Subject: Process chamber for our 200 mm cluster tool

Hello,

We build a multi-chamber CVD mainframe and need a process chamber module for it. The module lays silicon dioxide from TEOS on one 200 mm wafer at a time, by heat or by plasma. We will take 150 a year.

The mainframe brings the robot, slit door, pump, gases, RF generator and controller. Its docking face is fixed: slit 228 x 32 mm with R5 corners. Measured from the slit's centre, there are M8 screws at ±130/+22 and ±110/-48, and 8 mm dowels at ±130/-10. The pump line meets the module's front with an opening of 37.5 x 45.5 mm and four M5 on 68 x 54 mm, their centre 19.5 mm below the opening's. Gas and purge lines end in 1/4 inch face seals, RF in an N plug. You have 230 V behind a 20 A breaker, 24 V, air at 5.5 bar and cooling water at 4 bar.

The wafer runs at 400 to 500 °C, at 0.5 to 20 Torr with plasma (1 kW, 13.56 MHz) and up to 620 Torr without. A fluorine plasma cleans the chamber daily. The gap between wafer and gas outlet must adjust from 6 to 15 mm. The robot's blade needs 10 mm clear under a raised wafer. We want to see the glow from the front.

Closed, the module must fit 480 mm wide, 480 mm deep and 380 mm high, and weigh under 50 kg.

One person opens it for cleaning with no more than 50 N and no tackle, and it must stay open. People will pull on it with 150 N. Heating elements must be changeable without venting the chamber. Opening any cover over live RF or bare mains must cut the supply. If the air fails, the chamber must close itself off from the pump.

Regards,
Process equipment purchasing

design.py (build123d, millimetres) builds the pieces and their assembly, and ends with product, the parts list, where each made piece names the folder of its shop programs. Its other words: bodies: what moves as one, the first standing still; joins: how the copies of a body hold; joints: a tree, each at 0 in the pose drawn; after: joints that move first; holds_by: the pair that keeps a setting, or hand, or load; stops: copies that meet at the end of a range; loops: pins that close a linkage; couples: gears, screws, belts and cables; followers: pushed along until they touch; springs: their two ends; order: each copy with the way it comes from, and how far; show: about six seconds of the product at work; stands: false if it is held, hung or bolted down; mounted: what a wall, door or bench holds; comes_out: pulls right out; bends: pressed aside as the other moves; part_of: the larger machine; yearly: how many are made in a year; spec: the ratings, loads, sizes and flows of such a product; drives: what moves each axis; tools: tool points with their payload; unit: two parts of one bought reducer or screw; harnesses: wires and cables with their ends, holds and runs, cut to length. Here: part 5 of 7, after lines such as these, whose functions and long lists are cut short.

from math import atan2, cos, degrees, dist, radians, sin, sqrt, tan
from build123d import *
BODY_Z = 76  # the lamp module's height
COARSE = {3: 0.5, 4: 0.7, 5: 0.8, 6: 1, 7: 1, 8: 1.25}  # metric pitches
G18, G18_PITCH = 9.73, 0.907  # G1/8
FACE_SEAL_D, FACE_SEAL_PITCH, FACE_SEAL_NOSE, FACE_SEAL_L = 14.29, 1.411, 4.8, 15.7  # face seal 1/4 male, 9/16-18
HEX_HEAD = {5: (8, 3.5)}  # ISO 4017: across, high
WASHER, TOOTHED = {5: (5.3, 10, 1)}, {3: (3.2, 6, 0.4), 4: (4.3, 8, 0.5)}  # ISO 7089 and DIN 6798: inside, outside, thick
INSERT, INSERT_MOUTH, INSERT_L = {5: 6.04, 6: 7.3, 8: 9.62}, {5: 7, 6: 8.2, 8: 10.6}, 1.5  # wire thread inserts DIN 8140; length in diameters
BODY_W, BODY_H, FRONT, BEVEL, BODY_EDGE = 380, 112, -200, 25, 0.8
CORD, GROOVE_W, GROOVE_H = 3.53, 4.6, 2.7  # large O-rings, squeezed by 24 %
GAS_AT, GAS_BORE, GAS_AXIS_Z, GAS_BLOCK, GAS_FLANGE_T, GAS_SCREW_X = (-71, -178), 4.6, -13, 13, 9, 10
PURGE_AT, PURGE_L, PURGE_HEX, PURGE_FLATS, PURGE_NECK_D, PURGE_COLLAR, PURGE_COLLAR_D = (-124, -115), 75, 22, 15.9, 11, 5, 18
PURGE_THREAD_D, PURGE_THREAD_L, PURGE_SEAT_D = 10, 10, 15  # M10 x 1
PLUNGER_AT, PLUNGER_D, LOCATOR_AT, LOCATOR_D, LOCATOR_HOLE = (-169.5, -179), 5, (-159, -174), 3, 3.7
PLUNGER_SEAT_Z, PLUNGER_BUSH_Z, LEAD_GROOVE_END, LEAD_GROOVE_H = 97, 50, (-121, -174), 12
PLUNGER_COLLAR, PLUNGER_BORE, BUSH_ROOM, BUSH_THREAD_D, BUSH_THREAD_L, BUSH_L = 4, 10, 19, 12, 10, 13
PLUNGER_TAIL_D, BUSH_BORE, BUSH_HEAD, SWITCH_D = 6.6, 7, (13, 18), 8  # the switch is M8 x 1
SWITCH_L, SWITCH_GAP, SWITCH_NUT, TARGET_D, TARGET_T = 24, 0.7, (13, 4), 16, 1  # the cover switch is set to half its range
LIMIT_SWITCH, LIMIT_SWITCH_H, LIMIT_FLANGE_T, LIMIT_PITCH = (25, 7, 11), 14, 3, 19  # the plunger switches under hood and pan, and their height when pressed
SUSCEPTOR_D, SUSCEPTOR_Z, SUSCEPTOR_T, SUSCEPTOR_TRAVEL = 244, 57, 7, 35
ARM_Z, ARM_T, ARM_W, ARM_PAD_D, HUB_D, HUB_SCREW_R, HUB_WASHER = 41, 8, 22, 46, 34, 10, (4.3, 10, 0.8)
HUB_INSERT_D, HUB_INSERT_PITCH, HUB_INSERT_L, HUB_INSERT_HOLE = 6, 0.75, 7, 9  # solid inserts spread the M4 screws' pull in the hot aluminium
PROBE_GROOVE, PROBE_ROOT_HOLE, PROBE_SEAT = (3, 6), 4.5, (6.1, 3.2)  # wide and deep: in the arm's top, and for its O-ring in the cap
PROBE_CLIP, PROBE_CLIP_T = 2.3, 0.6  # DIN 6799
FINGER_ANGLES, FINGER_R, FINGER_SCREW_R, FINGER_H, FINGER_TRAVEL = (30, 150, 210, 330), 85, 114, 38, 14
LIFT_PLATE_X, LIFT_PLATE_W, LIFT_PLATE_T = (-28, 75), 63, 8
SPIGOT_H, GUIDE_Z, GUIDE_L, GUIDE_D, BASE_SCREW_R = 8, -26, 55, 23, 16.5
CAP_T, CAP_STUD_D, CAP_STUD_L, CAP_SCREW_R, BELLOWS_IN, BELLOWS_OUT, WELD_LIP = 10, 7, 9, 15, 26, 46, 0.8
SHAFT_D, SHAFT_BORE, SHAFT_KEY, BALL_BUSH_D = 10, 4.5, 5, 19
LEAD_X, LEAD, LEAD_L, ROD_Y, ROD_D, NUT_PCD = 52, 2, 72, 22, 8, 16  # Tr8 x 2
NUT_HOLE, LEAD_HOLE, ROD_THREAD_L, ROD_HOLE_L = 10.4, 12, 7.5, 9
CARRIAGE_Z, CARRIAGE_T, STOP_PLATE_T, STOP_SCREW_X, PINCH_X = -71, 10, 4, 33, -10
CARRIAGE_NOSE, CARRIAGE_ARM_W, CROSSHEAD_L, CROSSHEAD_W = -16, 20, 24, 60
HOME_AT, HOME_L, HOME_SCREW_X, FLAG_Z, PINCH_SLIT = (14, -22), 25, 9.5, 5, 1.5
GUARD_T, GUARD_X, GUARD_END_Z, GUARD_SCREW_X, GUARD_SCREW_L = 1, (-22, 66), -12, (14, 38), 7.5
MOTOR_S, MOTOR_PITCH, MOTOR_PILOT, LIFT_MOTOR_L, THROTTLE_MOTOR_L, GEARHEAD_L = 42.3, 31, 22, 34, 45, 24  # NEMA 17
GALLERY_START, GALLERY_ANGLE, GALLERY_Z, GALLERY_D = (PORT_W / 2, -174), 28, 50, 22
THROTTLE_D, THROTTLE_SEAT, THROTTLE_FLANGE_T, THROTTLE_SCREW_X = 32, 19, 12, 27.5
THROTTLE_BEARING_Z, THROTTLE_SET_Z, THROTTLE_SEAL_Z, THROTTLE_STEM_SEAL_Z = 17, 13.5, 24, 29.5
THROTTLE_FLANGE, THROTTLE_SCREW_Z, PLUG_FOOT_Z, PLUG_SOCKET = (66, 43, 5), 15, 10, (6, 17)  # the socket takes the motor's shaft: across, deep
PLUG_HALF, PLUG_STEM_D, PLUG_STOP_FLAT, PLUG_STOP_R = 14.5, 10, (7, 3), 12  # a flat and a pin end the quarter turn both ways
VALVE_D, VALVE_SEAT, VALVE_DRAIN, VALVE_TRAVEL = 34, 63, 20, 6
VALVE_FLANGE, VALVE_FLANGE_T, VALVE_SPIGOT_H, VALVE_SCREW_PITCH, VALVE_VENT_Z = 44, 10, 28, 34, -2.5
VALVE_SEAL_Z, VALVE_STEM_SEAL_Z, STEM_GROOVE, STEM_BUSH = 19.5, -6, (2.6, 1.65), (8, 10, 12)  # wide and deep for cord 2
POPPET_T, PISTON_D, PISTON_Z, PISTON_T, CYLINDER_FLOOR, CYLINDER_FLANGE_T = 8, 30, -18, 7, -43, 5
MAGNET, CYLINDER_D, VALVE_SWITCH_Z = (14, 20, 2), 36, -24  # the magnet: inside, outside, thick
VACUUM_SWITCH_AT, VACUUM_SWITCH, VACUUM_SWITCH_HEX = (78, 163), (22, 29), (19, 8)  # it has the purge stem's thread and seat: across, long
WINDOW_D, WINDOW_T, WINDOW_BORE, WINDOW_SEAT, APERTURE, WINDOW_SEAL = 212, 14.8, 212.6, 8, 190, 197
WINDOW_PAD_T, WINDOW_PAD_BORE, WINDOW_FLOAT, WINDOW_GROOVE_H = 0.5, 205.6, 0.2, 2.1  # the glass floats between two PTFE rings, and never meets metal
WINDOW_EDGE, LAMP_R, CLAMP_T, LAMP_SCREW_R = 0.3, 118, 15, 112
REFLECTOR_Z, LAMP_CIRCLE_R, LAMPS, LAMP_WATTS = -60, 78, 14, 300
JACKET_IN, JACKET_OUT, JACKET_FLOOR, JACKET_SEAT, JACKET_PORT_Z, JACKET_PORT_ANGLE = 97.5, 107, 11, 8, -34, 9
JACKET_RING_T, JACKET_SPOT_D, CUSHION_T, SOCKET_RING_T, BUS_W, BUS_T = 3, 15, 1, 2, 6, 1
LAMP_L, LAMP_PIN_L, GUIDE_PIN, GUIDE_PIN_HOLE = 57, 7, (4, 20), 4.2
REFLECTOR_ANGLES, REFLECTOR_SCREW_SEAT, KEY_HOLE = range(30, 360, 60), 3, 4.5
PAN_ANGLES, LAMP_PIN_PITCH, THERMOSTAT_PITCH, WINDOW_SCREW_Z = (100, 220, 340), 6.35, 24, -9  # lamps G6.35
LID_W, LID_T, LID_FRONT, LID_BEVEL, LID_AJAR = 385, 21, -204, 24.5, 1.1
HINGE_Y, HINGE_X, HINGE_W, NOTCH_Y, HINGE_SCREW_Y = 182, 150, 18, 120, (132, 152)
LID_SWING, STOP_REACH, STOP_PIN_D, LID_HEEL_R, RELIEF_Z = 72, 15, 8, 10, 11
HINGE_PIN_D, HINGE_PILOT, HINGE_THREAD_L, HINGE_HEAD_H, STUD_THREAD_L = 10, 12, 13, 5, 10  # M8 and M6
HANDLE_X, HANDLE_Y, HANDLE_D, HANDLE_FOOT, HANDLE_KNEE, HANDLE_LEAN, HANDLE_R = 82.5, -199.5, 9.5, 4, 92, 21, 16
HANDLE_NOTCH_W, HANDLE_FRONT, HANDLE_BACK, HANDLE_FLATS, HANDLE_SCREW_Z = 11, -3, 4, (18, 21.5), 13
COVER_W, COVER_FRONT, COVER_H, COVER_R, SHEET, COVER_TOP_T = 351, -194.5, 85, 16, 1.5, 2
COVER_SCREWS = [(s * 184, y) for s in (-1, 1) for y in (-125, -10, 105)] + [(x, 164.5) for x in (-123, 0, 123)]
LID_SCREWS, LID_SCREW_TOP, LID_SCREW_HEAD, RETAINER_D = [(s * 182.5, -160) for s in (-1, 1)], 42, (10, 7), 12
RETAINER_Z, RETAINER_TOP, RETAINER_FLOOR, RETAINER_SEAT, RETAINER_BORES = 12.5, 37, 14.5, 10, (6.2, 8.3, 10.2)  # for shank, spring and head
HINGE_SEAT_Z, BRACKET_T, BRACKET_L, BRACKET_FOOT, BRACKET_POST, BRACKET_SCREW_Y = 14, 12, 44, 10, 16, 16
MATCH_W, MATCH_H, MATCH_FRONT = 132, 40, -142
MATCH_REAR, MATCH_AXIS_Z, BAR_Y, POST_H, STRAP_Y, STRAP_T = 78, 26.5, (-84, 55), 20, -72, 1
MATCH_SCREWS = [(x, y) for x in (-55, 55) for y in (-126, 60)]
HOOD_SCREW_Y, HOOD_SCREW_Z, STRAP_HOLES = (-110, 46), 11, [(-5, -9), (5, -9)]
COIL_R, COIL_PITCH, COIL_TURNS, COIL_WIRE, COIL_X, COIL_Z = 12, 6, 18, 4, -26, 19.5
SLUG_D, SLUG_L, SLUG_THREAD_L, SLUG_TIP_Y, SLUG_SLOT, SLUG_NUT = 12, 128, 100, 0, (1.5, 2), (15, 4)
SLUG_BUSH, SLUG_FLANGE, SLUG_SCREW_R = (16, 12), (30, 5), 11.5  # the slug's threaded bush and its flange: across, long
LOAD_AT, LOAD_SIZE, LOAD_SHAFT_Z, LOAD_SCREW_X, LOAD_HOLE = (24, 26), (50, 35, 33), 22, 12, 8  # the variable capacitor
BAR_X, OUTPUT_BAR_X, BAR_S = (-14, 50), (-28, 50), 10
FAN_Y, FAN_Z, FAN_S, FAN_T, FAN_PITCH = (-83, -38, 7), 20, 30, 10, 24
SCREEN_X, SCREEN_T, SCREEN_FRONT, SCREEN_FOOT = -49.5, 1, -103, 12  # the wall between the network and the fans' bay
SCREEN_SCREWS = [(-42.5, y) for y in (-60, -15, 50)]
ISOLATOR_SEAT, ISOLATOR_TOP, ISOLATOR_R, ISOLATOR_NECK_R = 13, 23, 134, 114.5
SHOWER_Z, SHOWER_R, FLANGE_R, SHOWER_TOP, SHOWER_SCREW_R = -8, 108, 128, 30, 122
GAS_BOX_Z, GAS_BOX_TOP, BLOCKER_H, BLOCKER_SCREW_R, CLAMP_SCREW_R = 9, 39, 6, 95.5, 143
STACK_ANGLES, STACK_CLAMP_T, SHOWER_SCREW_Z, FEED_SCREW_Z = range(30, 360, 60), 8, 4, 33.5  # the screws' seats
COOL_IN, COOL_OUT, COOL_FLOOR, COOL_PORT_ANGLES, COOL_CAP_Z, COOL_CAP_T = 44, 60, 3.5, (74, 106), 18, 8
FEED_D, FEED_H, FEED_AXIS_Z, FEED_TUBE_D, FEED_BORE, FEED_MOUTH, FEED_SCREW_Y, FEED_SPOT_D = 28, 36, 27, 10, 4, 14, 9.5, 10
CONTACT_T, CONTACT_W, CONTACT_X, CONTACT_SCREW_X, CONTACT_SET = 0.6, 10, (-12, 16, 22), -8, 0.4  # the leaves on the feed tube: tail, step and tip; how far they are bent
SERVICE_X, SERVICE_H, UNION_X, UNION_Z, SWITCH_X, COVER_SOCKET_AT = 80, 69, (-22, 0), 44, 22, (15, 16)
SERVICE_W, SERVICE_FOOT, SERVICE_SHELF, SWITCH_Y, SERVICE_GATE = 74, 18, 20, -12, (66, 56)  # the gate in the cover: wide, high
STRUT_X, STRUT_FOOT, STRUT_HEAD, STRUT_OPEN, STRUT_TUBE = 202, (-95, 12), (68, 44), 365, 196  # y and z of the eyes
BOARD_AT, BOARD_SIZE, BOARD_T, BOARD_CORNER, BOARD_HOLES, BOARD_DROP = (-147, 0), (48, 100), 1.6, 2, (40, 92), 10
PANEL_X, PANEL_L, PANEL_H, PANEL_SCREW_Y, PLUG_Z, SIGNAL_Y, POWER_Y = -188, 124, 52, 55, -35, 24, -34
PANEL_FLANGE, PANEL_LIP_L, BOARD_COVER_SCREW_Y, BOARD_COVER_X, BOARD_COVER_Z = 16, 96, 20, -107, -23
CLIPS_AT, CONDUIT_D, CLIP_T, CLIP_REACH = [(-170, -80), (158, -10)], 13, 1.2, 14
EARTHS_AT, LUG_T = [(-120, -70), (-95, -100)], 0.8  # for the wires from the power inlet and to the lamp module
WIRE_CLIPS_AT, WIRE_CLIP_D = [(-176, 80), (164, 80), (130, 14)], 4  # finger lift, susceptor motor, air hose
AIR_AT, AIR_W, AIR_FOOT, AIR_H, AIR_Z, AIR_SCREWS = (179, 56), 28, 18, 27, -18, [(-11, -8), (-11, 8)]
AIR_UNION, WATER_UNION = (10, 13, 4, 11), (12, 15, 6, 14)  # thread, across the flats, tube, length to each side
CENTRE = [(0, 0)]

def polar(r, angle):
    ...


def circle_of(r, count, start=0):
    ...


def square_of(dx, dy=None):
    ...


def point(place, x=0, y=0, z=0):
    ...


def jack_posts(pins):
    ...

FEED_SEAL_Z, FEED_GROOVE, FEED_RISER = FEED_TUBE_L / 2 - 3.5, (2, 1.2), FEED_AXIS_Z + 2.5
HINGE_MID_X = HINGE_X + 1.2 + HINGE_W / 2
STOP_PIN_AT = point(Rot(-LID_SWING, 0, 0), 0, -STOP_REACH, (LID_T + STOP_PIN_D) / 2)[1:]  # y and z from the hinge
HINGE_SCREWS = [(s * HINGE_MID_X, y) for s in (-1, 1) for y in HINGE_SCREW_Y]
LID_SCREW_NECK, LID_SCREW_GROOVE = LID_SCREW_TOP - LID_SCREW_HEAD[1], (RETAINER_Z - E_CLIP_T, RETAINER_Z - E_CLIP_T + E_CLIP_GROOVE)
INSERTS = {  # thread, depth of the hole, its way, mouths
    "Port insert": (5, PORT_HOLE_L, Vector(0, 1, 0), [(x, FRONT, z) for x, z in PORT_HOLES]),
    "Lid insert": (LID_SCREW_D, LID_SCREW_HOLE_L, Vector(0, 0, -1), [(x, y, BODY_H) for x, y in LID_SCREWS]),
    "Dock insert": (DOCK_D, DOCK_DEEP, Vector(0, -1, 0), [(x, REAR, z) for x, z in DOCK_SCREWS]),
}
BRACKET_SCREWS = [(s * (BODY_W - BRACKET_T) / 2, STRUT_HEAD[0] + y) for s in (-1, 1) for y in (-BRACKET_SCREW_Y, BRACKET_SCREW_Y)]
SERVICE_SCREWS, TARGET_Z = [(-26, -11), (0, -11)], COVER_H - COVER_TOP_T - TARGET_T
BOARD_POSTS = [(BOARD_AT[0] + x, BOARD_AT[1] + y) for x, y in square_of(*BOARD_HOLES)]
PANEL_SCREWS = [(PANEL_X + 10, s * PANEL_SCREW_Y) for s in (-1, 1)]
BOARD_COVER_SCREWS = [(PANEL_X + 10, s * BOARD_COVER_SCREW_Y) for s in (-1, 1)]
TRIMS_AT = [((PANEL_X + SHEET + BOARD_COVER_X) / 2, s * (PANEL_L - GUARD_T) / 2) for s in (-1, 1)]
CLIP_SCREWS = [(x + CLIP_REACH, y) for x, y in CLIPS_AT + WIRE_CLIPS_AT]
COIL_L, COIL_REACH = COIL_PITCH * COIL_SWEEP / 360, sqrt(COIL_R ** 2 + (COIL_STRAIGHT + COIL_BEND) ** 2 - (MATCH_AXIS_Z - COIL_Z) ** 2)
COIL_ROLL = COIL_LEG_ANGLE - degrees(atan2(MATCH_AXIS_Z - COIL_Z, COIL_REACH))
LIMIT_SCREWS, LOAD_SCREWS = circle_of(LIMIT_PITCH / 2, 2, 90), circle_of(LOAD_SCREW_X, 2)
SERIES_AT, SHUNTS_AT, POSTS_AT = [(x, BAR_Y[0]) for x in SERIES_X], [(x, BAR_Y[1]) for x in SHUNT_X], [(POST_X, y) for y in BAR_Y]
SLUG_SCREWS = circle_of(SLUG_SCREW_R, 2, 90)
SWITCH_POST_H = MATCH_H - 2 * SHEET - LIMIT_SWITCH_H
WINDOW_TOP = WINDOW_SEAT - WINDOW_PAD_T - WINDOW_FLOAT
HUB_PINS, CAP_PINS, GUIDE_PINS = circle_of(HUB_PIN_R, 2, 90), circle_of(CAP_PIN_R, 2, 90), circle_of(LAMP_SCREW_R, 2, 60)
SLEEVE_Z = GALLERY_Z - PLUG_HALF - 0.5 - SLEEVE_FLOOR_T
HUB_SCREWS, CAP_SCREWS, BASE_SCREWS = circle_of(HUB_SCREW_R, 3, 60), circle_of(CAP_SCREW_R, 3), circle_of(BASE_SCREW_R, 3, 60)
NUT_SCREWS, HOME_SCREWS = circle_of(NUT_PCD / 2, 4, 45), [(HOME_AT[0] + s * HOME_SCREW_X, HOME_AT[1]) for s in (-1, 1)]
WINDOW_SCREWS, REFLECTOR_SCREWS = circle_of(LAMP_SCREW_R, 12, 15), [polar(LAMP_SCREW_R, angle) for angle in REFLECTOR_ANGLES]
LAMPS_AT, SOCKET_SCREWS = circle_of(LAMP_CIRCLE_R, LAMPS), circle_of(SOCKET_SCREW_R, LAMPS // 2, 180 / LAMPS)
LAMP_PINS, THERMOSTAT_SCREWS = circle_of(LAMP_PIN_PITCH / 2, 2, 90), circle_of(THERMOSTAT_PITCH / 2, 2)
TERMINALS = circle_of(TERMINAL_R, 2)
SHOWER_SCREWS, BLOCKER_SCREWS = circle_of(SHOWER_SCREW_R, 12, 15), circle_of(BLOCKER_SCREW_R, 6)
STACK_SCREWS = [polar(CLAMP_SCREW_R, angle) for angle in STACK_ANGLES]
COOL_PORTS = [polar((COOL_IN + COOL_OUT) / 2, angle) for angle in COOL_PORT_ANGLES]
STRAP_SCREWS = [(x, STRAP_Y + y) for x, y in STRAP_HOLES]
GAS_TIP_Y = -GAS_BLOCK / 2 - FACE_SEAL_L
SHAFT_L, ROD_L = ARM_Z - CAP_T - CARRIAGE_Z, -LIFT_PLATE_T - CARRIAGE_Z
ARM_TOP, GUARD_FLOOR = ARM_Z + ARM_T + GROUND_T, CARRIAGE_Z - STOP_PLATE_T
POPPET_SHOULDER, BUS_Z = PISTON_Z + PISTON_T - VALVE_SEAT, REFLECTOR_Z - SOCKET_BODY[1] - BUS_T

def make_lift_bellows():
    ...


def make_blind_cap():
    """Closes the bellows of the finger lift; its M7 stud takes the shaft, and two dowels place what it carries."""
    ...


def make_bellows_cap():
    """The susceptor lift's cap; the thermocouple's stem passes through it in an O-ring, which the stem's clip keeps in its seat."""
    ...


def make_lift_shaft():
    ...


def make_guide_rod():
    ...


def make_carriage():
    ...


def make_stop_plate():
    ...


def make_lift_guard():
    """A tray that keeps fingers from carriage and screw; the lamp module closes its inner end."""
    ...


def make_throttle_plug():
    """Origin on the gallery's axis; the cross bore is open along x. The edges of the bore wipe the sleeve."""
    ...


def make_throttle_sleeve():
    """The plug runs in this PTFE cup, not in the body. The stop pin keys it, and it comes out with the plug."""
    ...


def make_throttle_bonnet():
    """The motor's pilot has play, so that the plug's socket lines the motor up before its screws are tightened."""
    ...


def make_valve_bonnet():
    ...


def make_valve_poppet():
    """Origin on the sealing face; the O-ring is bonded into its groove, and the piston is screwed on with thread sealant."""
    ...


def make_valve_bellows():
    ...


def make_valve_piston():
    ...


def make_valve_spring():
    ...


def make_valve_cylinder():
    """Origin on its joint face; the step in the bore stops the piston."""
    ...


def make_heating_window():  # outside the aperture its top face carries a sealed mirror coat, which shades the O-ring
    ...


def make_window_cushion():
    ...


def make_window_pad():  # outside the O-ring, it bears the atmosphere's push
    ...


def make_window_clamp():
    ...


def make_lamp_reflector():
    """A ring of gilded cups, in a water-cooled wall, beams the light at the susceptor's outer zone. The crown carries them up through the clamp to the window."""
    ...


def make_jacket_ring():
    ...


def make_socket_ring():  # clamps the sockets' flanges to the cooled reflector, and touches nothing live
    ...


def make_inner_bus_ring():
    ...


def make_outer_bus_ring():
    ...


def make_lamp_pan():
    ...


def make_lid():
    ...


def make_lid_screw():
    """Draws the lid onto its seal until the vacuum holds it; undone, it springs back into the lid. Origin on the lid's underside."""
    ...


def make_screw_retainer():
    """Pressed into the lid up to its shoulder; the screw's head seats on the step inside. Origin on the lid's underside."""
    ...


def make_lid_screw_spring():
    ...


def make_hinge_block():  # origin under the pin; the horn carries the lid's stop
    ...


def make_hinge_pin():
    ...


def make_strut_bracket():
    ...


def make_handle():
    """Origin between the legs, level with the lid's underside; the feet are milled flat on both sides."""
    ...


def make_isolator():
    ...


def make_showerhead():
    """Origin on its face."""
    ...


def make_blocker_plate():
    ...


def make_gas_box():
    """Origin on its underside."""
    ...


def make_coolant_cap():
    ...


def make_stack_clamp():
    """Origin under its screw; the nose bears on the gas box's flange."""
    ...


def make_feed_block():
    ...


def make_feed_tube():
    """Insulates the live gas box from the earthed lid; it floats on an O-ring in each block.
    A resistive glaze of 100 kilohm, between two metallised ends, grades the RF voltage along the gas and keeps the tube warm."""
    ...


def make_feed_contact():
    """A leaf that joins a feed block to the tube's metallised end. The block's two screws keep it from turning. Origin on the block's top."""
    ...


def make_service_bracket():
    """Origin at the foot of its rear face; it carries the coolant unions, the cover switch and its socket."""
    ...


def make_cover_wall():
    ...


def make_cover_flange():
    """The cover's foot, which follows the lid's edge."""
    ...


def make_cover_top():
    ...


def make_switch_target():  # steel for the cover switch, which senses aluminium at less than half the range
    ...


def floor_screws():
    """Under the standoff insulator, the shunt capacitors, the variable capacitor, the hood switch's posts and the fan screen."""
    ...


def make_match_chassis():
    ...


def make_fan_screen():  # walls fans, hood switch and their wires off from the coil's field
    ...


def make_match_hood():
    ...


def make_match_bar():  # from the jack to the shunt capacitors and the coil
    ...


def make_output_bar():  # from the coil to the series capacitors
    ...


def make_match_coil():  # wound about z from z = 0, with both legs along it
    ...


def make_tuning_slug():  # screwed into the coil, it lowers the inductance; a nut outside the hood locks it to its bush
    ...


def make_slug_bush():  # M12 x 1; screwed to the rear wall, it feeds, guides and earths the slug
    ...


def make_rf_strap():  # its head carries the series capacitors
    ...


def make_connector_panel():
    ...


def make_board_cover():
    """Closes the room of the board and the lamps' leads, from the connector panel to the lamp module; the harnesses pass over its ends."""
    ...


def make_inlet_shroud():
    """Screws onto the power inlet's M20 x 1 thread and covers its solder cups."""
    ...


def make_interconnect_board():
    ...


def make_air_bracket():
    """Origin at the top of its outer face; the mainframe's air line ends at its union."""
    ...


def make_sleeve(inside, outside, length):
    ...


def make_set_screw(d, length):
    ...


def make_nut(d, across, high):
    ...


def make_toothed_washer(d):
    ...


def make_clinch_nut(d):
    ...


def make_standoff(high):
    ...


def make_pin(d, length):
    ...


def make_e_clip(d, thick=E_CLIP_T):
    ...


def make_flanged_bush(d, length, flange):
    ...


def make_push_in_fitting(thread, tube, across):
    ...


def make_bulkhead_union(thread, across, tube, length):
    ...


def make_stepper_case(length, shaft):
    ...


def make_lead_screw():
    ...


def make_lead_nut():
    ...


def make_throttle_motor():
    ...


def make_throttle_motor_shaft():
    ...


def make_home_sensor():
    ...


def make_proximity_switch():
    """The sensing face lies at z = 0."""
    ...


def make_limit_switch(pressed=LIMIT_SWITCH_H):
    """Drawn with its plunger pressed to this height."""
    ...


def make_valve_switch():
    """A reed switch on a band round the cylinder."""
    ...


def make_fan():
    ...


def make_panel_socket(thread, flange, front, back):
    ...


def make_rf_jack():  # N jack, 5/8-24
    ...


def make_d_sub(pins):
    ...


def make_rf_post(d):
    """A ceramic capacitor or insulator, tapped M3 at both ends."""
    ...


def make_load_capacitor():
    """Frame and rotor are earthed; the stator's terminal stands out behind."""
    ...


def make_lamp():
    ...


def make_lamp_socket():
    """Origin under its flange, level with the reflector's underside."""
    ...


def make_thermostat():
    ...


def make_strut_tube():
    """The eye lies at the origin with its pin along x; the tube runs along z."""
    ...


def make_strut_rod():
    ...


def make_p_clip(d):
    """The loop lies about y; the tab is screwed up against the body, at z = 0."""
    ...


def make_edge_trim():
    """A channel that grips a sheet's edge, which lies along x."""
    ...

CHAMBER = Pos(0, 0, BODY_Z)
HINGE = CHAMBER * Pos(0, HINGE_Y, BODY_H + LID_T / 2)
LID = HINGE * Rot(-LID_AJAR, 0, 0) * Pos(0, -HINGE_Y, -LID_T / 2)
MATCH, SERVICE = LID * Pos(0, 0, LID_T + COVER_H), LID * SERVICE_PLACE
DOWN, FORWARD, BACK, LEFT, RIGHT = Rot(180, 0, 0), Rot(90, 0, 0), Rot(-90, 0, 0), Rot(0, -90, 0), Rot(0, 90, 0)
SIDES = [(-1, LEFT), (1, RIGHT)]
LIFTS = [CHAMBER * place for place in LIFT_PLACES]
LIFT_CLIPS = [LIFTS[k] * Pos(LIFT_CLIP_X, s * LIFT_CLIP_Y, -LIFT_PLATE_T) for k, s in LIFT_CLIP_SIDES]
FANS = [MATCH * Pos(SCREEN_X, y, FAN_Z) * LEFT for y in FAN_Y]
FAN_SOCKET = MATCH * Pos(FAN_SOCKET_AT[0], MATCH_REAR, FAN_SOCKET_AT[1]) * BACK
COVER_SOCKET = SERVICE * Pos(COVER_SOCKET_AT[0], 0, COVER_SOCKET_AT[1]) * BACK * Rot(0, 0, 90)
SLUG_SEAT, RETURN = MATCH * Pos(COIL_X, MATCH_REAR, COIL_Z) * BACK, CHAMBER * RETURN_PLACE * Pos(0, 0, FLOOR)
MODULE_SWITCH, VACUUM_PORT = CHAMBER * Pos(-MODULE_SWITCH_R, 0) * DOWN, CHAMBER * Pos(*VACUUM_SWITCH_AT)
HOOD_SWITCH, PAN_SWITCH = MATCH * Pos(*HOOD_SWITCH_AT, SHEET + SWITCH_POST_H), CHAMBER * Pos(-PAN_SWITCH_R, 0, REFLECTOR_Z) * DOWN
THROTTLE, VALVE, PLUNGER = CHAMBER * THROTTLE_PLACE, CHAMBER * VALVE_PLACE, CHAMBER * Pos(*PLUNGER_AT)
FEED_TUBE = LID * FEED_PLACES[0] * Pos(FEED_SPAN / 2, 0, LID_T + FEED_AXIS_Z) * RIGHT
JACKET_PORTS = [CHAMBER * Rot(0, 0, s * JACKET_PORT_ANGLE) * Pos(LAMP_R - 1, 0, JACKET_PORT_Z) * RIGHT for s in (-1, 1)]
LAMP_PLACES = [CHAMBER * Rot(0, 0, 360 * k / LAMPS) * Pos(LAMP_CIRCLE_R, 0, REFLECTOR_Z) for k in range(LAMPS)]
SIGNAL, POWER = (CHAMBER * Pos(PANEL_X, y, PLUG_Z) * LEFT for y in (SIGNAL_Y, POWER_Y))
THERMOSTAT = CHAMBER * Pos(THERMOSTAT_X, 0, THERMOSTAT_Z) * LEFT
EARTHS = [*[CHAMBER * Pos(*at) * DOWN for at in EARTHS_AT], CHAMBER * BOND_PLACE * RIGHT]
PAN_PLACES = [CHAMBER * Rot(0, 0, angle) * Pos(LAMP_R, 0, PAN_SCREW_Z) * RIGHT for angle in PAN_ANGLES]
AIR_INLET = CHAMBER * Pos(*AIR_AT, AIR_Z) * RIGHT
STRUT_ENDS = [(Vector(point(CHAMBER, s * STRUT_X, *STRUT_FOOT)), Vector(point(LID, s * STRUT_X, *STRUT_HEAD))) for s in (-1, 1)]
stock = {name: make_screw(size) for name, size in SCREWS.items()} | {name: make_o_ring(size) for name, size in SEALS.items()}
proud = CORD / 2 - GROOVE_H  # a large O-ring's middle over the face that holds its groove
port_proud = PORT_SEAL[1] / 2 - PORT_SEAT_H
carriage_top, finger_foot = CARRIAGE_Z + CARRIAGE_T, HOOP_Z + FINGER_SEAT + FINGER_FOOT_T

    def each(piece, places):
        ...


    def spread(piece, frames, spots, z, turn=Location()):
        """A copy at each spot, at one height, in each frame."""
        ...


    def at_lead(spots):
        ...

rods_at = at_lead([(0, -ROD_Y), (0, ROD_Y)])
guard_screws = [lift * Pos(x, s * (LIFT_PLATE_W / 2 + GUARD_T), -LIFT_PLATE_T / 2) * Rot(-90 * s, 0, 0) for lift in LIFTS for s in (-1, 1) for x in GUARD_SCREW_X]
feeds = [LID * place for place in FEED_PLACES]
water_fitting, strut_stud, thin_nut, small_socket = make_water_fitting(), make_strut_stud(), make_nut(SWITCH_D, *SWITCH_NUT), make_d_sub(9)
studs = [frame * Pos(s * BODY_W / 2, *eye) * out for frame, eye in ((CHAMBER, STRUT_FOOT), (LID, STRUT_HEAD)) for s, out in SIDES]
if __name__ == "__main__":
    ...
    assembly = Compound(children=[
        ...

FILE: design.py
        *spread(make_sleeve(SHAFT_D + 0.04, BALL_BUSH_D, GUIDE_L), LIFTS, CENTRE, GUIDE_Z),  # Ball bush
        *spread(make_lift_bellows(), LIFTS, CENTRE, SPIGOT_H),  # Lift bellows
        LIFTS[0] * Pos(0, 0, ARM_Z - CAP_T) * make_bellows_cap(),  # Bellows cap-1
        LIFTS[1] * Pos(0, 0, ARM_Z - CAP_T) * make_blind_cap(),  # Blind cap-1
        LIFTS[0] * Pos(0, 0, ARM_Z - (PROBE_SEAT[1] + PROBE_CLIP_T) / 2) * stock["Probe seal"],  # Probe seal-1
        LIFTS[0] * Pos(0, 0, ARM_Z) * DOWN * make_e_clip(PROBE_CLIP, PROBE_CLIP_T),  # Probe clip-1
        *spread(make_lift_shaft(), LIFTS, CENTRE, CARRIAGE_Z),  # Lift shaft
        *spread(make_carriage(), LIFTS, CENTRE, CARRIAGE_Z),  # Carriage
        *spread(stock["Pinch screw"], LIFTS, [(PINCH_X, CARRIAGE_ARM_W / 2)], CARRIAGE_Z + CARRIAGE_T / 2, BACK),  # Pinch screw
        *spread(make_guide_rod(), LIFTS, rods_at, CARRIAGE_Z),  # Guide rod
        *spread(make_flanged_bush(ROD_D, 9.5, 15), LIFTS, rods_at, carriage_top),  # Carriage bush
        *spread(make_stepper_case(LIFT_MOTOR_L, 8), LIFTS, at_lead(CENTRE), 0, DOWN),  # Lift motor
        *spread(make_lead_screw(), LIFTS, at_lead(CENTRE), 0, DOWN),  # Lead screw
        *spread(make_lead_nut(), LIFTS, at_lead(CENTRE), carriage_top),  # Lead nut
        *spread(stock["Motor screw"], LIFTS, at_lead(square_of(MOTOR_PITCH)), -LIFT_PLATE_T, DOWN),  # Motor screw
        *spread(stock["Carriage screw"], LIFTS, at_lead(NUT_SCREWS), carriage_top + 3.5),  # Carriage screw
        *spread(make_stop_plate(), LIFTS, CENTRE, CARRIAGE_Z - STOP_PLATE_T),  # Stop plate
        *spread(stock["Stop plate screw"], LIFTS, rods_at, CARRIAGE_Z - STOP_PLATE_T, DOWN),  # Stop plate screw

        *spread(make_home_sensor(), LIFTS, [HOME_AT], CARRIAGE_Z),  # Home sensor
        *spread(stock["Sensor screw"], LIFTS, HOME_SCREWS, CARRIAGE_Z + 3),  # Sensor screw
        LIFTS[1] * Pos(STOP_SCREW_X, 0, carriage_top + FINGER_TRAVEL + HEX_HEAD[5][1]) * DOWN * stock["Stop screw"],  # Stop screw-1
        LIFTS[1] * Pos(STOP_SCREW_X, 0, -LIFT_PLATE_T) * DOWN * make_nut(5, 8, 4.7),  # Stop nut-1
        *each(make_lift_guard(), LIFTS),  # Lift guard
        *each(stock["Guard screw"], guard_screws),  # Guard screw

        THROTTLE * make_throttle_bonnet(),  # Throttle bonnet-1
        THROTTLE * Pos(0, 0, GALLERY_Z) * make_throttle_plug(),  # Throttle plug-1
        THROTTLE * Pos(0, 0, SLEEVE_Z) * make_throttle_sleeve(),  # Throttle sleeve-1
        THROTTLE * Pos(*polar(PLUG_STOP_R, -45), SLEEVE_Z - 5.5) * make_pin(3, 10),  # Throttle stop pin-1
        THROTTLE * Pos(0, 0, THROTTLE_BEARING_Z) * make_sleeve(13.1, 19, 5),  # Throttle bearing outer-1
        THROTTLE * Pos(0, 0, THROTTLE_BEARING_Z) * make_sleeve(10, 12.9, 5),  # Throttle bearing inner-1
        THROTTLE * Pos(0, 0, THROTTLE_SEAL_Z) * stock["Throttle seal"],  # Throttle seal-1
        THROTTLE * Pos(0, 0, THROTTLE_STEM_SEAL_Z) * stock["Throttle stem seal"],  # Throttle stem seal-1
        THROTTLE * Pos(0, 0, THROTTLE_SEAT - THROTTLE_FLANGE_T) * make_throttle_motor(),  # Throttle motor-1
        THROTTLE * Pos(0, 0, THROTTLE_SEAT - THROTTLE_FLANGE_T) * make_throttle_motor_shaft(),  # Throttle motor shaft-1
        THROTTLE * Pos(0, -5.5, THROTTLE_SET_Z) * FORWARD * make_set_screw(3, 3),  # Throttle set screw-1
        *spread(stock["Throttle motor screw"], [THROTTLE], square_of(MOTOR_PITCH), THROTTLE_SCREW_Z),  # Throttle motor screw
        *spread(stock["Throttle screw"], [THROTTLE], circle_of(THROTTLE_SCREW_X, 2), THROTTLE_SEAT - THROTTLE_FLANGE_T, DOWN),  # Throttle screw
        VALVE * make_valve_bonnet(),  # Valve bonnet-1
        VALVE * Pos(0, 0, VALVE_SPIGOT_H - STEM_BUSH[2]) * make_sleeve(*STEM_BUSH),  # Stem bush-1
        VALVE * Pos(0, 0, VALVE_SPIGOT_H) * make_valve_bellows(),  # Valve bellows-1
        VALVE * Pos(0, 0, VALVE_SEAT) * make_valve_poppet(),  # Valve poppet-1
        VALVE * Pos(0, 0, PISTON_Z) * make_valve_piston(),  # Valve piston-1
        VALVE * Pos(0, 0, PISTON_Z + PISTON_T - MAGNET[2]) * make_sleeve(*MAGNET),  # Piston magnet-1
        VALVE * Pos(0, 0, CYLINDER_FLOOR) * make_valve_spring(),  # Valve spring-1
        VALVE * Pos(0, 0, -VALVE_FLANGE_T) * make_valve_cylinder(),  # Valve cylinder-1
        VALVE * Pos(0, 0, VALVE_SWITCH_Z) * make_valve_switch(),  # Valve switch-1
        VALVE * Pos(0, 0, VALVE_SEAL_Z) * stock["Valve seal"],  # Valve seal-1
        VALVE * Pos(0, 0, VALVE_STEM_SEAL_Z) * stock["Valve stem seal"],  # Valve stem seal-1
        VALVE * Pos(0, 0, VALVE_SEAT - 0.65) * stock["Poppet seal"],  # Poppet seal-1
        VALVE * Pos(0, 0, PISTON_Z + PISTON_T / 2) * stock["Piston seal"],  # Piston seal-1
        VALVE * Pos(0, 0, -VALVE_FLANGE_T - 0.4) * stock["Cylinder seal"],  # Cylinder seal-1
        VALVE * Pos(0, VALVE_FLANGE / 2, -VALVE_FLANGE_T / 2) * BACK * make_push_in_fitting(5, 4, 8),  # Air fitting-1
        *spread(stock["Valve screw"], [VALVE], square_of(VALVE_SCREW_PITCH), -VALVE_FLANGE_T - CYLINDER_FLANGE_T, DOWN),  # Valve screw

        CHAMBER * Pos(0, 0, WINDOW_SEAT + WINDOW_GROOVE_H - CORD / 2) * stock["Window seal"],  # Window seal-1
        CHAMBER * Pos(0, 0, WINDOW_TOP) * make_window_pad(),  # Window pad-1
        CHAMBER * Pos(0, 0, WINDOW_TOP - WINDOW_T) * make_heating_window(),  # Heating window-1
        CHAMBER * Pos(0, 0, WINDOW_TOP - WINDOW_T - CUSHION_T) * make_window_cushion(),  # Window cushion-1
        CHAMBER * make_window_clamp(),  # Window clamp-1
        *spread(stock["Window screw"], [CHAMBER], WINDOW_SCREWS, WINDOW_SCREW_Z, DOWN),  # Window screw
        CHAMBER * Pos(0, 0, REFLECTOR_Z) * make_lamp_reflector(),  # Lamp reflector-1
        CHAMBER * Pos(0, 0, -CLAMP_T - JACKET_SEAT) * make_jacket_ring(),  # Jacket ring-1
        *each(water_fitting, JACKET_PORTS),  # Water fitting
        *spread(stock["Reflector screw"], [CHAMBER], REFLECTOR_SCREWS, REFLECTOR_Z + REFLECTOR_SCREW_SEAT, DOWN),  # Reflector screw
        *spread(make_pin(*GUIDE_PIN), [CHAMBER], GUIDE_PINS, -CLAMP_T - GUIDE_PIN[1] / 2),  # Reflector pin
        *each(make_lamp_socket(), LAMP_PLACES),  # Lamp socket
        *each(make_lamp(), LAMP_PLACES),  # Lamp
        CHAMBER * Pos(0, 0, REFLECTOR_Z - SOCKET_RING_T) * make_socket_ring(),  # Socket ring-1
        *spread(stock["Socket ring screw"], [CHAMBER], SOCKET_SCREWS, REFLECTOR_Z - SOCKET_RING_T, DOWN),  # Socket ring screw
        CHAMBER * Pos(0, 0, BUS_Z) * make_inner_bus_ring(),  # Inner bus ring-1
        CHAMBER * Pos(0, 0, BUS_Z) * make_outer_bus_ring(),  # Outer bus ring-1
        *spread(stock["Bus screw"], LAMP_PLACES, TERMINALS, BUS_Z - REFLECTOR_Z, DOWN),  # Bus screw
        THERMOSTAT * make_thermostat(),  # Thermostat-1
        *spread(stock["Thermostat screw"], [THERMOSTAT], THERMOSTAT_SCREWS, 1),  # Thermostat screw
        PAN_SWITCH * make_limit_switch(),  # Pan switch-1
        MODULE_SWITCH * make_limit_switch(CLAMP_T),  # Module switch-1
        *spread(stock["Switch screw"], [PAN_SWITCH, HOOD_SWITCH, MODULE_SWITCH], LIMIT_SCREWS, LIMIT_FLANGE_T),  # Switch screw
        CHAMBER * Pos(0, 0, -BODY_Z) * make_lamp_pan(),  # Lamp pan-1
        *each(make_toothed_washer(3), PAN_PLACES),  # Pan washer
        *spread(stock["Pan screw"], PAN_PLACES, CENTRE, TOOTHED[3][2]),  # Pan screw

        LID * make_lid(),  # Lid-1
        LID * Pos(*LOCATOR_AT, -2.5) * make_pin(LOCATOR_D, 10),  # Locating pin-1
        *spread(make_hinge_block(), [CHAMBER], [(-HINGE_MID_X, HINGE_Y), (HINGE_MID_X, HINGE_Y)], BODY_H),  # Hinge block
        *spread(stock["Hinge screw"], [CHAMBER], HINGE_SCREWS, BODY_H + HINGE_SEAT_Z),  # Hinge screw
        *each(make_flanged_bush(HINGE_PIN_D, 12, 18), [HINGE * Pos(s * (HINGE_MID_X - HINGE_W / 2), 0) * out * DOWN for s, out in SIDES]),  # Hinge bush
        *each(make_hinge_pin(), [HINGE * Pos(s * HINGE_X, 0) * out for s, out in SIDES]),  # Hinge pin
        *each(make_pin(STOP_PIN_D, 30), [HINGE * Pos(s * (HINGE_MID_X + HINGE_W / 2), *STOP_PIN_AT) * out * DOWN for s, out in SIDES]),  # Lid stop pin
        *spread(make_strut_bracket(), [LID], [(s * (BODY_W - BRACKET_T) / 2, STRUT_HEAD[0]) for s in (-1, 1)], LID_T),  # Strut bracket
        *spread(stock["Strut bracket screw"], [LID], BRACKET_SCREWS, LID_T + BRACKET_FOOT),  # Strut bracket screw
        *each(strut_stud, studs),  # Strut stud
        *spread(make_e_clip(5), studs, CENTRE, STRUT_X - BODY_W / 2 + 3.12),  # Strut clip
        *each(make_strut_rod(), [Plane(foot, (1, 0, 0), head - foot).location for foot, head in STRUT_ENDS]),  # Strut rod
        *each(make_strut_tube(), [Plane(head, (1, 0, 0), foot - head).location for foot, head in STRUT_ENDS]),  # Strut tube
        *spread(make_screw_retainer(), [LID], LID_SCREWS, 0),  # Screw retainer
        *spread(make_lid_screw_spring(), [LID], LID_SCREWS, RETAINER_FLOOR),  # Lid screw spring
        *spread(make_lid_screw(), [LID], LID_SCREWS, 0),  # Lid screw
        *spread(make_e_clip(4), [LID], LID_SCREWS, LID_SCREW_GROOVE[0]),  # Lid screw clip
        LID * Pos(0, HANDLE_Y) * make_handle(),  # Handle-1
        *spread(stock["Handle screw"], [LID], [(s * HANDLE_X, HANDLE_Y + HANDLE_FRONT) for s in (-1, 1)], HANDLE_SCREW_Z, FORWARD),  # Handle screw

        LID * Pos(0, 0, ISOLATOR_SEAT + proud) * stock["Isolator seal"],  # Isolator seal-1
        LID * Pos(0, 0, ISOLATOR_SEAT) * make_isolator(),  # Isolator-1
        LID * Pos(0, 0, ISOLATOR_TOP - proud) * stock["Showerhead seal"],  # Showerhead seal-1
        LID * Pos(0, 0, SHOWER_Z) * make_showerhead(),  # Showerhead-1
        LID * Pos(0, 0, SHOWER_TOP - proud) * stock["Gas box seal"],  # Gas box seal-1
        LID * Pos(0, 0, GAS_BOX_Z) * make_gas_box(),  # Gas box-1
        *spread(stock["Showerhead screw"], [LID], SHOWER_SCREWS, SHOWER_TOP + SHOWER_SCREW_Z),  # Showerhead screw
        LID * Pos(0, 0, GAS_BOX_Z - BLOCKER_H) * make_blocker_plate(),  # Blocker plate-1
        *spread(stock["Blocker screw"], [LID], BLOCKER_SCREWS, GAS_BOX_Z - BLOCKER_H, DOWN),  # Blocker screw
        LID * Pos(0, 0, COOL_CAP_Z) * make_coolant_cap(),  # Coolant cap-1
        *spread(make_push_in_fitting(G18, 6, 13), [LID], COOL_PORTS, COOL_CAP_Z + COOL_CAP_T),  # Coolant fitting
        *spread(make_stack_clamp(), [LID * Rot(0, 0, a) for a in STACK_ANGLES], [(CLAMP_SCREW_R, 0)], LID_T),  # Stack clamp
        *spread(make_sleeve(*WASHER[5]), [LID], STACK_SCREWS, GAS_BOX_TOP + STACK_CLAMP_T),  # Stack washer
        *spread(stock["Stack screw"], [LID], STACK_SCREWS, GAS_BOX_TOP + STACK_CLAMP_T + WASHER[5][2]),  # Stack screw
        *spread(make_feed_block(), feeds, CENTRE, LID_T),  # Feed block
        *spread(stock["Port seal"], feeds, CENTRE, LID_T - port_proud),  # Port seal
        *spread(stock["Feed screw"], feeds, circle_of(FEED_SCREW_Y, 2, 90), LID_T + FEED_SCREW_Z),  # Feed screw
        FEED_TUBE * make_feed_tube(),  # Feed tube-1
        *each(stock["Feed tube seal"], [FEED_TUBE * Pos(0, 0, s * FEED_SEAL_Z) for s in (-1, 1)]),  # Feed tube seal
        *spread(make_feed_contact(), feeds, CENTRE, LID_T + FEED_H),  # Feed contact
        *spread(stock["Contact screw"], feeds, [(CONTACT_SCREW_X, 0)], LID_T + FEED_H + CONTACT_T),  # Contact screw
        SERVICE * make_service_bracket(),  # Service bracket-1
        *spread(stock["Service screw"], [SERVICE], SERVICE_SCREWS, SHEET),  # Service screw
        *spread(make_bulkhead_union(*WATER_UNION), [SERVICE], [(x, 0) for x in UNION_X], UNION_Z, BACK),  # Bulkhead union
        *spread(make_nut(*WATER_UNION[:2], 4), [SERVICE], [(x, -SHEET) for x in UNION_X], UNION_Z, FORWARD),  # Union nut
        SERVICE * Pos(SWITCH_X, SWITCH_Y, TARGET_Z - SWITCH_GAP) * make_proximity_switch(),  # Cover switch-1
        *each(thin_nut, [SERVICE * Pos(SWITCH_X, SWITCH_Y, z) for z in (SERVICE_H, SERVICE_H - SHEET - SWITCH_NUT[1])]),  # Switch nut
        COVER_SOCKET * Pos(0, 0, -SHEET) * small_socket,  # Interlock socket-1

        LID * Pos(0, 0, LID_T) * make_cover_wall(),  # Cover wall-1
        MATCH * Pos(0, 0, -COVER_TOP_T) * make_cover_top(),  # Cover top-1
        SERVICE * Pos(SWITCH_X, SWITCH_Y, TARGET_Z) * make_switch_target(),  # Switch target-1
        LID * Pos(0, 0, LID_T) * make_cover_flange(),  # Cover flange-1
        *spread(stock["Cover screw"], [LID], COVER_SCREWS, LID_T + SHEET),  # Cover screw
        *spread(make_clinch_nut(4), [MATCH], MATCH_SCREWS, -COVER_TOP_T, DOWN),  # Cover nut
        MATCH * make_match_chassis(),  # Match chassis-1
        *spread(stock["Match screw"], [MATCH], MATCH_SCREWS, SHEET),  # Match screw
        MATCH * make_match_hood(),  # Match hood-1
        *each(make_clinch_nut(3), [MATCH * Pos(s * (MATCH_W / 2 - 2 * SHEET), y, HOOD_SCREW_Z) * out * DOWN for s, out in SIDES for y in HOOD_SCREW_Y]),  # Hood nut
        *each(stock["Hood screw"], [MATCH * Pos(s * MATCH_W / 2, y, HOOD_SCREW_Z) * out for s, out in SIDES for y in HOOD_SCREW_Y]),  # Hood screw
        MATCH * Pos(*POSTS_AT[0], SHEET) * make_rf_post(10),  # Standoff insulator-1
        *spread(make_rf_post(20), [MATCH], SHUNTS_AT, SHEET),  # Shunt capacitor
        *spread(make_rf_post(20), [MATCH], SERIES_AT, SHEET),  # Series capacitor
        MATCH * Pos(*LOAD_AT, SHEET) * make_load_capacitor(),  # Load capacitor-1
        *spread(stock["Post screw"], [MATCH], floor_screws(), 0, DOWN),  # Post screw
        MATCH * Pos(0, BAR_Y[0], MATCH_AXIS_Z) * make_output_bar(),  # Output bar-1
        MATCH * Pos(0, BAR_Y[1], MATCH_AXIS_Z) * make_match_bar(),  # Match bar-1
        *spread(stock["Bar screw"], [MATCH], SERIES_AT + SHUNTS_AT + POSTS_AT, MATCH_AXIS_Z + BAR_S / 2),  # Bar screw
        MATCH * Pos(COIL_X, (sum(BAR_Y) - COIL_L) / 2, COIL_Z) * BACK * Rot(0, 0, COIL_ROLL) * make_match_coil(),  # Match coil-1
        MATCH * Pos(COIL_X, SLUG_TIP_Y, COIL_Z) * BACK * make_tuning_slug(),  # Tuning slug-1
        SLUG_SEAT * make_slug_bush(),  # Slug bush-1
        *spread(stock["Bush screw"], [SLUG_SEAT], SLUG_SCREWS, -SHEET, DOWN),  # Bush screw
        SLUG_SEAT * Pos(0, 0, SLUG_FLANGE[1]) * make_nut(SLUG_D, *SLUG_NUT),  # Slug nut-1
        *spread(make_nut(3, 5.5, SWITCH_POST_H), [HOOD_SWITCH], LIMIT_SCREWS, -SWITCH_POST_H),  # Switch standoff
        HOOD_SWITCH * make_limit_switch(),  # Hood switch-1
        MATCH * Pos(0, MATCH_REAR, MATCH_AXIS_Z) * BACK * make_rf_jack(),  # RF jack-1
        MATCH * Pos(0, MATCH_REAR - SHEET, MATCH_AXIS_Z) * FORWARD * make_nut(15.88, 19, 3),  # Jack nut-1
        MATCH * make_fan_screen(),  # Fan screen-1
        *spread(make_clinch_nut(3), [MATCH], SCREEN_SCREWS, SHEET + SCREEN_T),  # Screen nut
        *each(make_fan(), FANS),  # Match fan
        *spread(stock["Fan screw"], FANS, square_of(FAN_PITCH), FAN_T),  # Fan screw
        *spread(make_clinch_nut(3), FANS, square_of(FAN_PITCH), -SCREEN_T, DOWN),  # Fan nut
        FAN_SOCKET * Pos(0, 0, -SHEET) * small_socket,  # Fan socket-1
        LID * Pos(0, STRAP_Y, LID_T) * make_rf_strap(),  # RF strap-1
        *spread(stock["Strap screw"], [LID], STRAP_SCREWS, LID_T + 1),  # Strap screw
        *spread(stock["Strap screw"], [MATCH], SERIES_AT, SHEET - STRAP_T, DOWN),  # Strap screw

        PLUNGER * Pos(0, 0, PLUNGER_BUSH_Z - BUSH_HEAD[1]) * DOWN * thin_nut,  # Switch nut-3
        CHAMBER * Pos(PANEL_X, 0) * make_connector_panel(),  # Connector panel-1
        *spread(stock["Panel screw"], [CHAMBER], PANEL_SCREWS, -SHEET, DOWN),  # Panel screw
        SIGNAL * Pos(0, 0, -SHEET) * make_d_sub(25),  # Signal connector-1
        *spread(make_standoff(5), [SIGNAL], jack_posts(25), 0),  # Jack post
        *spread(make_standoff(5), [COVER_SOCKET, FAN_SOCKET], jack_posts(9), 0),  # Jack post
        POWER * make_panel_socket(20, 24, 14, 12),  # Power inlet-1
        POWER * Pos(0, 0, -SHEET) * DOWN * make_nut(20, 24, 4),  # Inlet nut-1
        POWER * Pos(0, 0, -SHEET - 4) * DOWN * make_inlet_shroud(),  # Inlet shroud-1
        *spread(make_standoff(BOARD_DROP), [CHAMBER], BOARD_POSTS, 0, DOWN),  # Board standoff
        CHAMBER * Pos(*BOARD_AT, -BOARD_DROP) * DOWN * make_interconnect_board(),  # Interconnect board-1
        *spread(stock["Board screw"], [CHAMBER], BOARD_POSTS, -BOARD_DROP - BOARD_T, DOWN),  # Board screw
        CHAMBER * make_board_cover(),  # Board cover-1
        *spread(make_edge_trim(), [CHAMBER], TRIMS_AT, BOARD_COVER_Z),  # Edge trim
        *spread(make_clinch_nut(3), [CHAMBER], BOARD_COVER_SCREWS, SHEET - PANEL_H),  # Panel nut
        *spread(stock["Guard screw"], [CHAMBER], BOARD_COVER_SCREWS, -PANEL_H - GUARD_T, DOWN),  # Guard screw
        *spread(make_p_clip(CONDUIT_D), [CHAMBER], CLIPS_AT, 0),  # Harness clip
        *each(make_p_clip(WIRE_CLIP_D), [*[CHAMBER * Pos(*at) for at in WIRE_CLIPS_AT], *LIFT_CLIPS]),  # Wire clip
        *spread(stock["Clip screw"], [CHAMBER], CLIP_SCREWS, -2 * CLIP_T, DOWN),  # Clip screw
        *spread(stock["Clip screw"], LIFT_CLIPS, [(CLIP_REACH, 0)], -2 * CLIP_T, DOWN),  # Clip screw
        *spread(make_toothed_washer(4), EARTHS, CENTRE, LUG_T),  # Earth washer
        *spread(stock["Earth screw"], EARTHS, CENTRE, LUG_T + TOOTHED[4][2]),  # Earth screw
        CHAMBER * Pos(*AIR_AT) * make_air_bracket(),  # Air bracket-1
        *spread(stock["Panel screw"], [CHAMBER * Pos(*AIR_AT)], AIR_SCREWS, -SHEET, DOWN),  # Panel screw
        AIR_INLET * make_bulkhead_union(*AIR_UNION),  # Air union-1
        AIR_INLET * Pos(0, 0, -SHEET) * DOWN * make_nut(*AIR_UNION[:2], 3),  # Air union nut-1
    ])


# The product

def copies(piece, last, first=1):
    return [f"{piece}-{n}" for n in range(first, last + 1)]


def of_lift(k, piece, count=1):
    """The copies of a piece in lift k: 0 carries the susceptor, 1 the fingers."""
    return copies(piece, (k + 1) * count, k * count + 1)


def one(*pieces):
    return [f"{piece}-1" for piece in pieces]


def heading(place, x=0, y=0, z=1):
    return tuple(Vector(point(place, x, y, z)) - place.position)


def thread(male, d, pitch, start, end):
    return {"male": male, "d": d, "pitch": pitch, "from": start, "to": end}


def male(d, pitch, z0, z1):
    return [thread(True, d, pitch, (0, 0, z0), (0, 0, z1))]


def female(d, pitch, z0, z1, at=CENTRE):
    return [thread(False, d, pitch, (x, y, z0), (x, y, z1)) for x, y in at]


def made(material, finish, threads=None, **more):
    return {"material": material, "finish": finish, **({"threads": threads} if threads else {}), **more}


def bought(name, material, finish, grams, threads=None, **more):
    return {"bought": name, "grams": grams, **made(material, finish, threads, **more)}


def put(what, way=None, travel=30, **more):
    return {"put": [what] if isinstance(what, str) else what, **({"from": way, "travel": travel} if way else {}), **more}


def aside(name, way, travel, steps):
    """A sub-assembly that is built on the bench and then fitted."""
    return [{"group": name, "steps": steps}, put("@" + name, way, travel)]

AL, AL_SHEET, SS, SS_FREE, ALUMINA = "aluminium 6061-T6", "aluminium 5052-H32", "stainless steel 316L", "stainless steel 303", "ceramic Al2O3"
SS_HARD = "stainless steel 17-4PH"  # bar as sold in condition H1150, which yields at 725 MPa
BARE, ANODISED, CHROMATE, BLACK, WHITE = "aluminium", "#8d8f8c aluminium", "#c2b48e aluminium", "#1c1c1c aluminium", "#f0ebdc ceramic"
ABOVE, BELOW, AHEAD, BEHIND, FROM_LEFT, FROM_RIGHT = (0, 0, 1), (0, 0, -1), (0, -1, 0), (0, 1, 0), (-1, 0, 0), (1, 0, 0)
LID_UP, LID_DOWN, LID_AHEAD, LID_BEHIND = (heading(LID, *way) for way in (ABOVE, BELOW, AHEAD, BEHIND))
FLANKS = [(1, FROM_LEFT, FROM_RIGHT), (2, FROM_RIGHT, FROM_LEFT)]  # number, outward, inward

MADE = {
    "Body": made(AL, "#9c9c9c aluminium", female(PURGE_THREAD_D, 1, 0, PURGE_THREAD_L + 1.5, [PURGE_AT, VACUUM_SWITCH_AT])
                 + female(BUSH_THREAD_D, 1, PLUNGER_BUSH_Z, PLUNGER_BUSH_Z + BUSH_THREAD_L + 1.5, [PLUNGER_AT])
                 + [thread(False, 6, 1, (s * BODY_W / 2, *STRUT_FOOT), (s * (BODY_W / 2 - 13), *STRUT_FOOT)) for s in (-1, 1)]
                 + [thread(False, INSERT[d], COARSE[d], mouth, tuple(way * (deep - 1.5 * COARSE[d]) + mouth)) for d, deep, way, mouths in INSERTS.values() for mouth in mouths]),
    "View window": made("quartz glass", "clear"),
    "Gas elbow": made(SS, "stainless", [thread(True, FACE_SEAL_D, FACE_SEAL_PITCH, (0, GAS_TIP_Y + FACE_SEAL_NOSE, GAS_AXIS_Z), (0, -GAS_BLOCK / 2 - 2.3, GAS_AXIS_Z))]),
    "Purge stem": made(SS, "stainless", male(PURGE_THREAD_D, 1, 0, PURGE_THREAD_L) + male(FACE_SEAL_D, FACE_SEAL_PITCH, FACE_SEAL_NOSE - PURGE_L, FACE_SEAL_L - 2.3 - PURGE_L)),
    "Gauge elbow": made(SS, "stainless"),
    "Gauge flange": made(SS, "stainless"),
    "Lid plunger": made("stainless steel 420", "blackened steel"),
    "Plunger spring": made("stainless steel 304", "stainless"),
    "Plunger bush": made("PEEK", "#b9a582 plastic", male(BUSH_THREAD_D, 1, 0, BUSH_THREAD_L)),
    "Pumping plate": made(AL, ANODISED),
    "Ceramic ring": made(ALUMINA, WHITE),
    "Susceptor": made(AL, "#5d5f60 aluminium", female(HUB_INSERT_D, HUB_INSERT_PITCH, ARM_TOP - SUSCEPTOR_Z, ARM_TOP - SUSCEPTOR_Z + HUB_INSERT_L + 0.8, HUB_SCREWS)),
    "Susceptor arm": made(ALUMINA, WHITE),
    "Ground strap": made("aluminium 1050-H14", BARE),
    "Finger hoop": made(AL, ANODISED),
    "Hoop bracket": made(AL, ANODISED),
    "Wafer finger": made(ALUMINA, WHITE),
    "Lift plate": made(AL, BARE, female(5, 0.8, -LIFT_PLATE_T, 0, [(LEAD_X, -ROD_Y), (LEAD_X, ROD_Y), (STOP_SCREW_X, 0)])),
    "Bellows base": made(SS, "stainless"),
    "Lift bellows": made(SS, "stainless"),
    "Bellows cap": made(SS, "stainless", male(CAP_STUD_D, 1, -CAP_STUD_L, 0)),
    "Blind cap": made(SS, "stainless", male(CAP_STUD_D, 1, -CAP_STUD_L, 0)),
    "Lift shaft": made("stainless steel 440C", "ground steel", female(CAP_STUD_D, 1, SHAFT_L - CAP_STUD_L - 1.5, SHAFT_L)),
    "Guide rod": made(SS_FREE, "ground steel", male(5, 0.8, ROD_L, ROD_L + ROD_THREAD_L)),
    "Carriage": made(AL, BARE),
    "Stop plate": made(AL, BARE),
    "Lift guard": made(AL_SHEET, BLACK),
    "Throttle plug": made(SS, "stainless"),
    "Throttle bonnet": made(AL, BARE),
    "Valve bonnet": made(SS, "stainless"),
    "Valve poppet": made(SS, "stainless", male(5, 0.8, POPPET_SHOULDER - PISTON_T, POPPET_SHOULDER)),
    "Valve bellows": made(SS, "stainless"),
    "Valve piston": made("brass C360", "brass", female(5, 0.8, 0, PISTON_T)),
    "Valve spring": made("stainless steel 304", "stainless"),
    "Valve cylinder": made(AL, BLACK),
    "Heating window": made("quartz glass", "clear"),
    "Window cushion": made("PTFE", "white plastic"),
    "Window clamp": made(AL, BLACK),
    "Lamp reflector": made(AL, BLACK, inside="gold"),
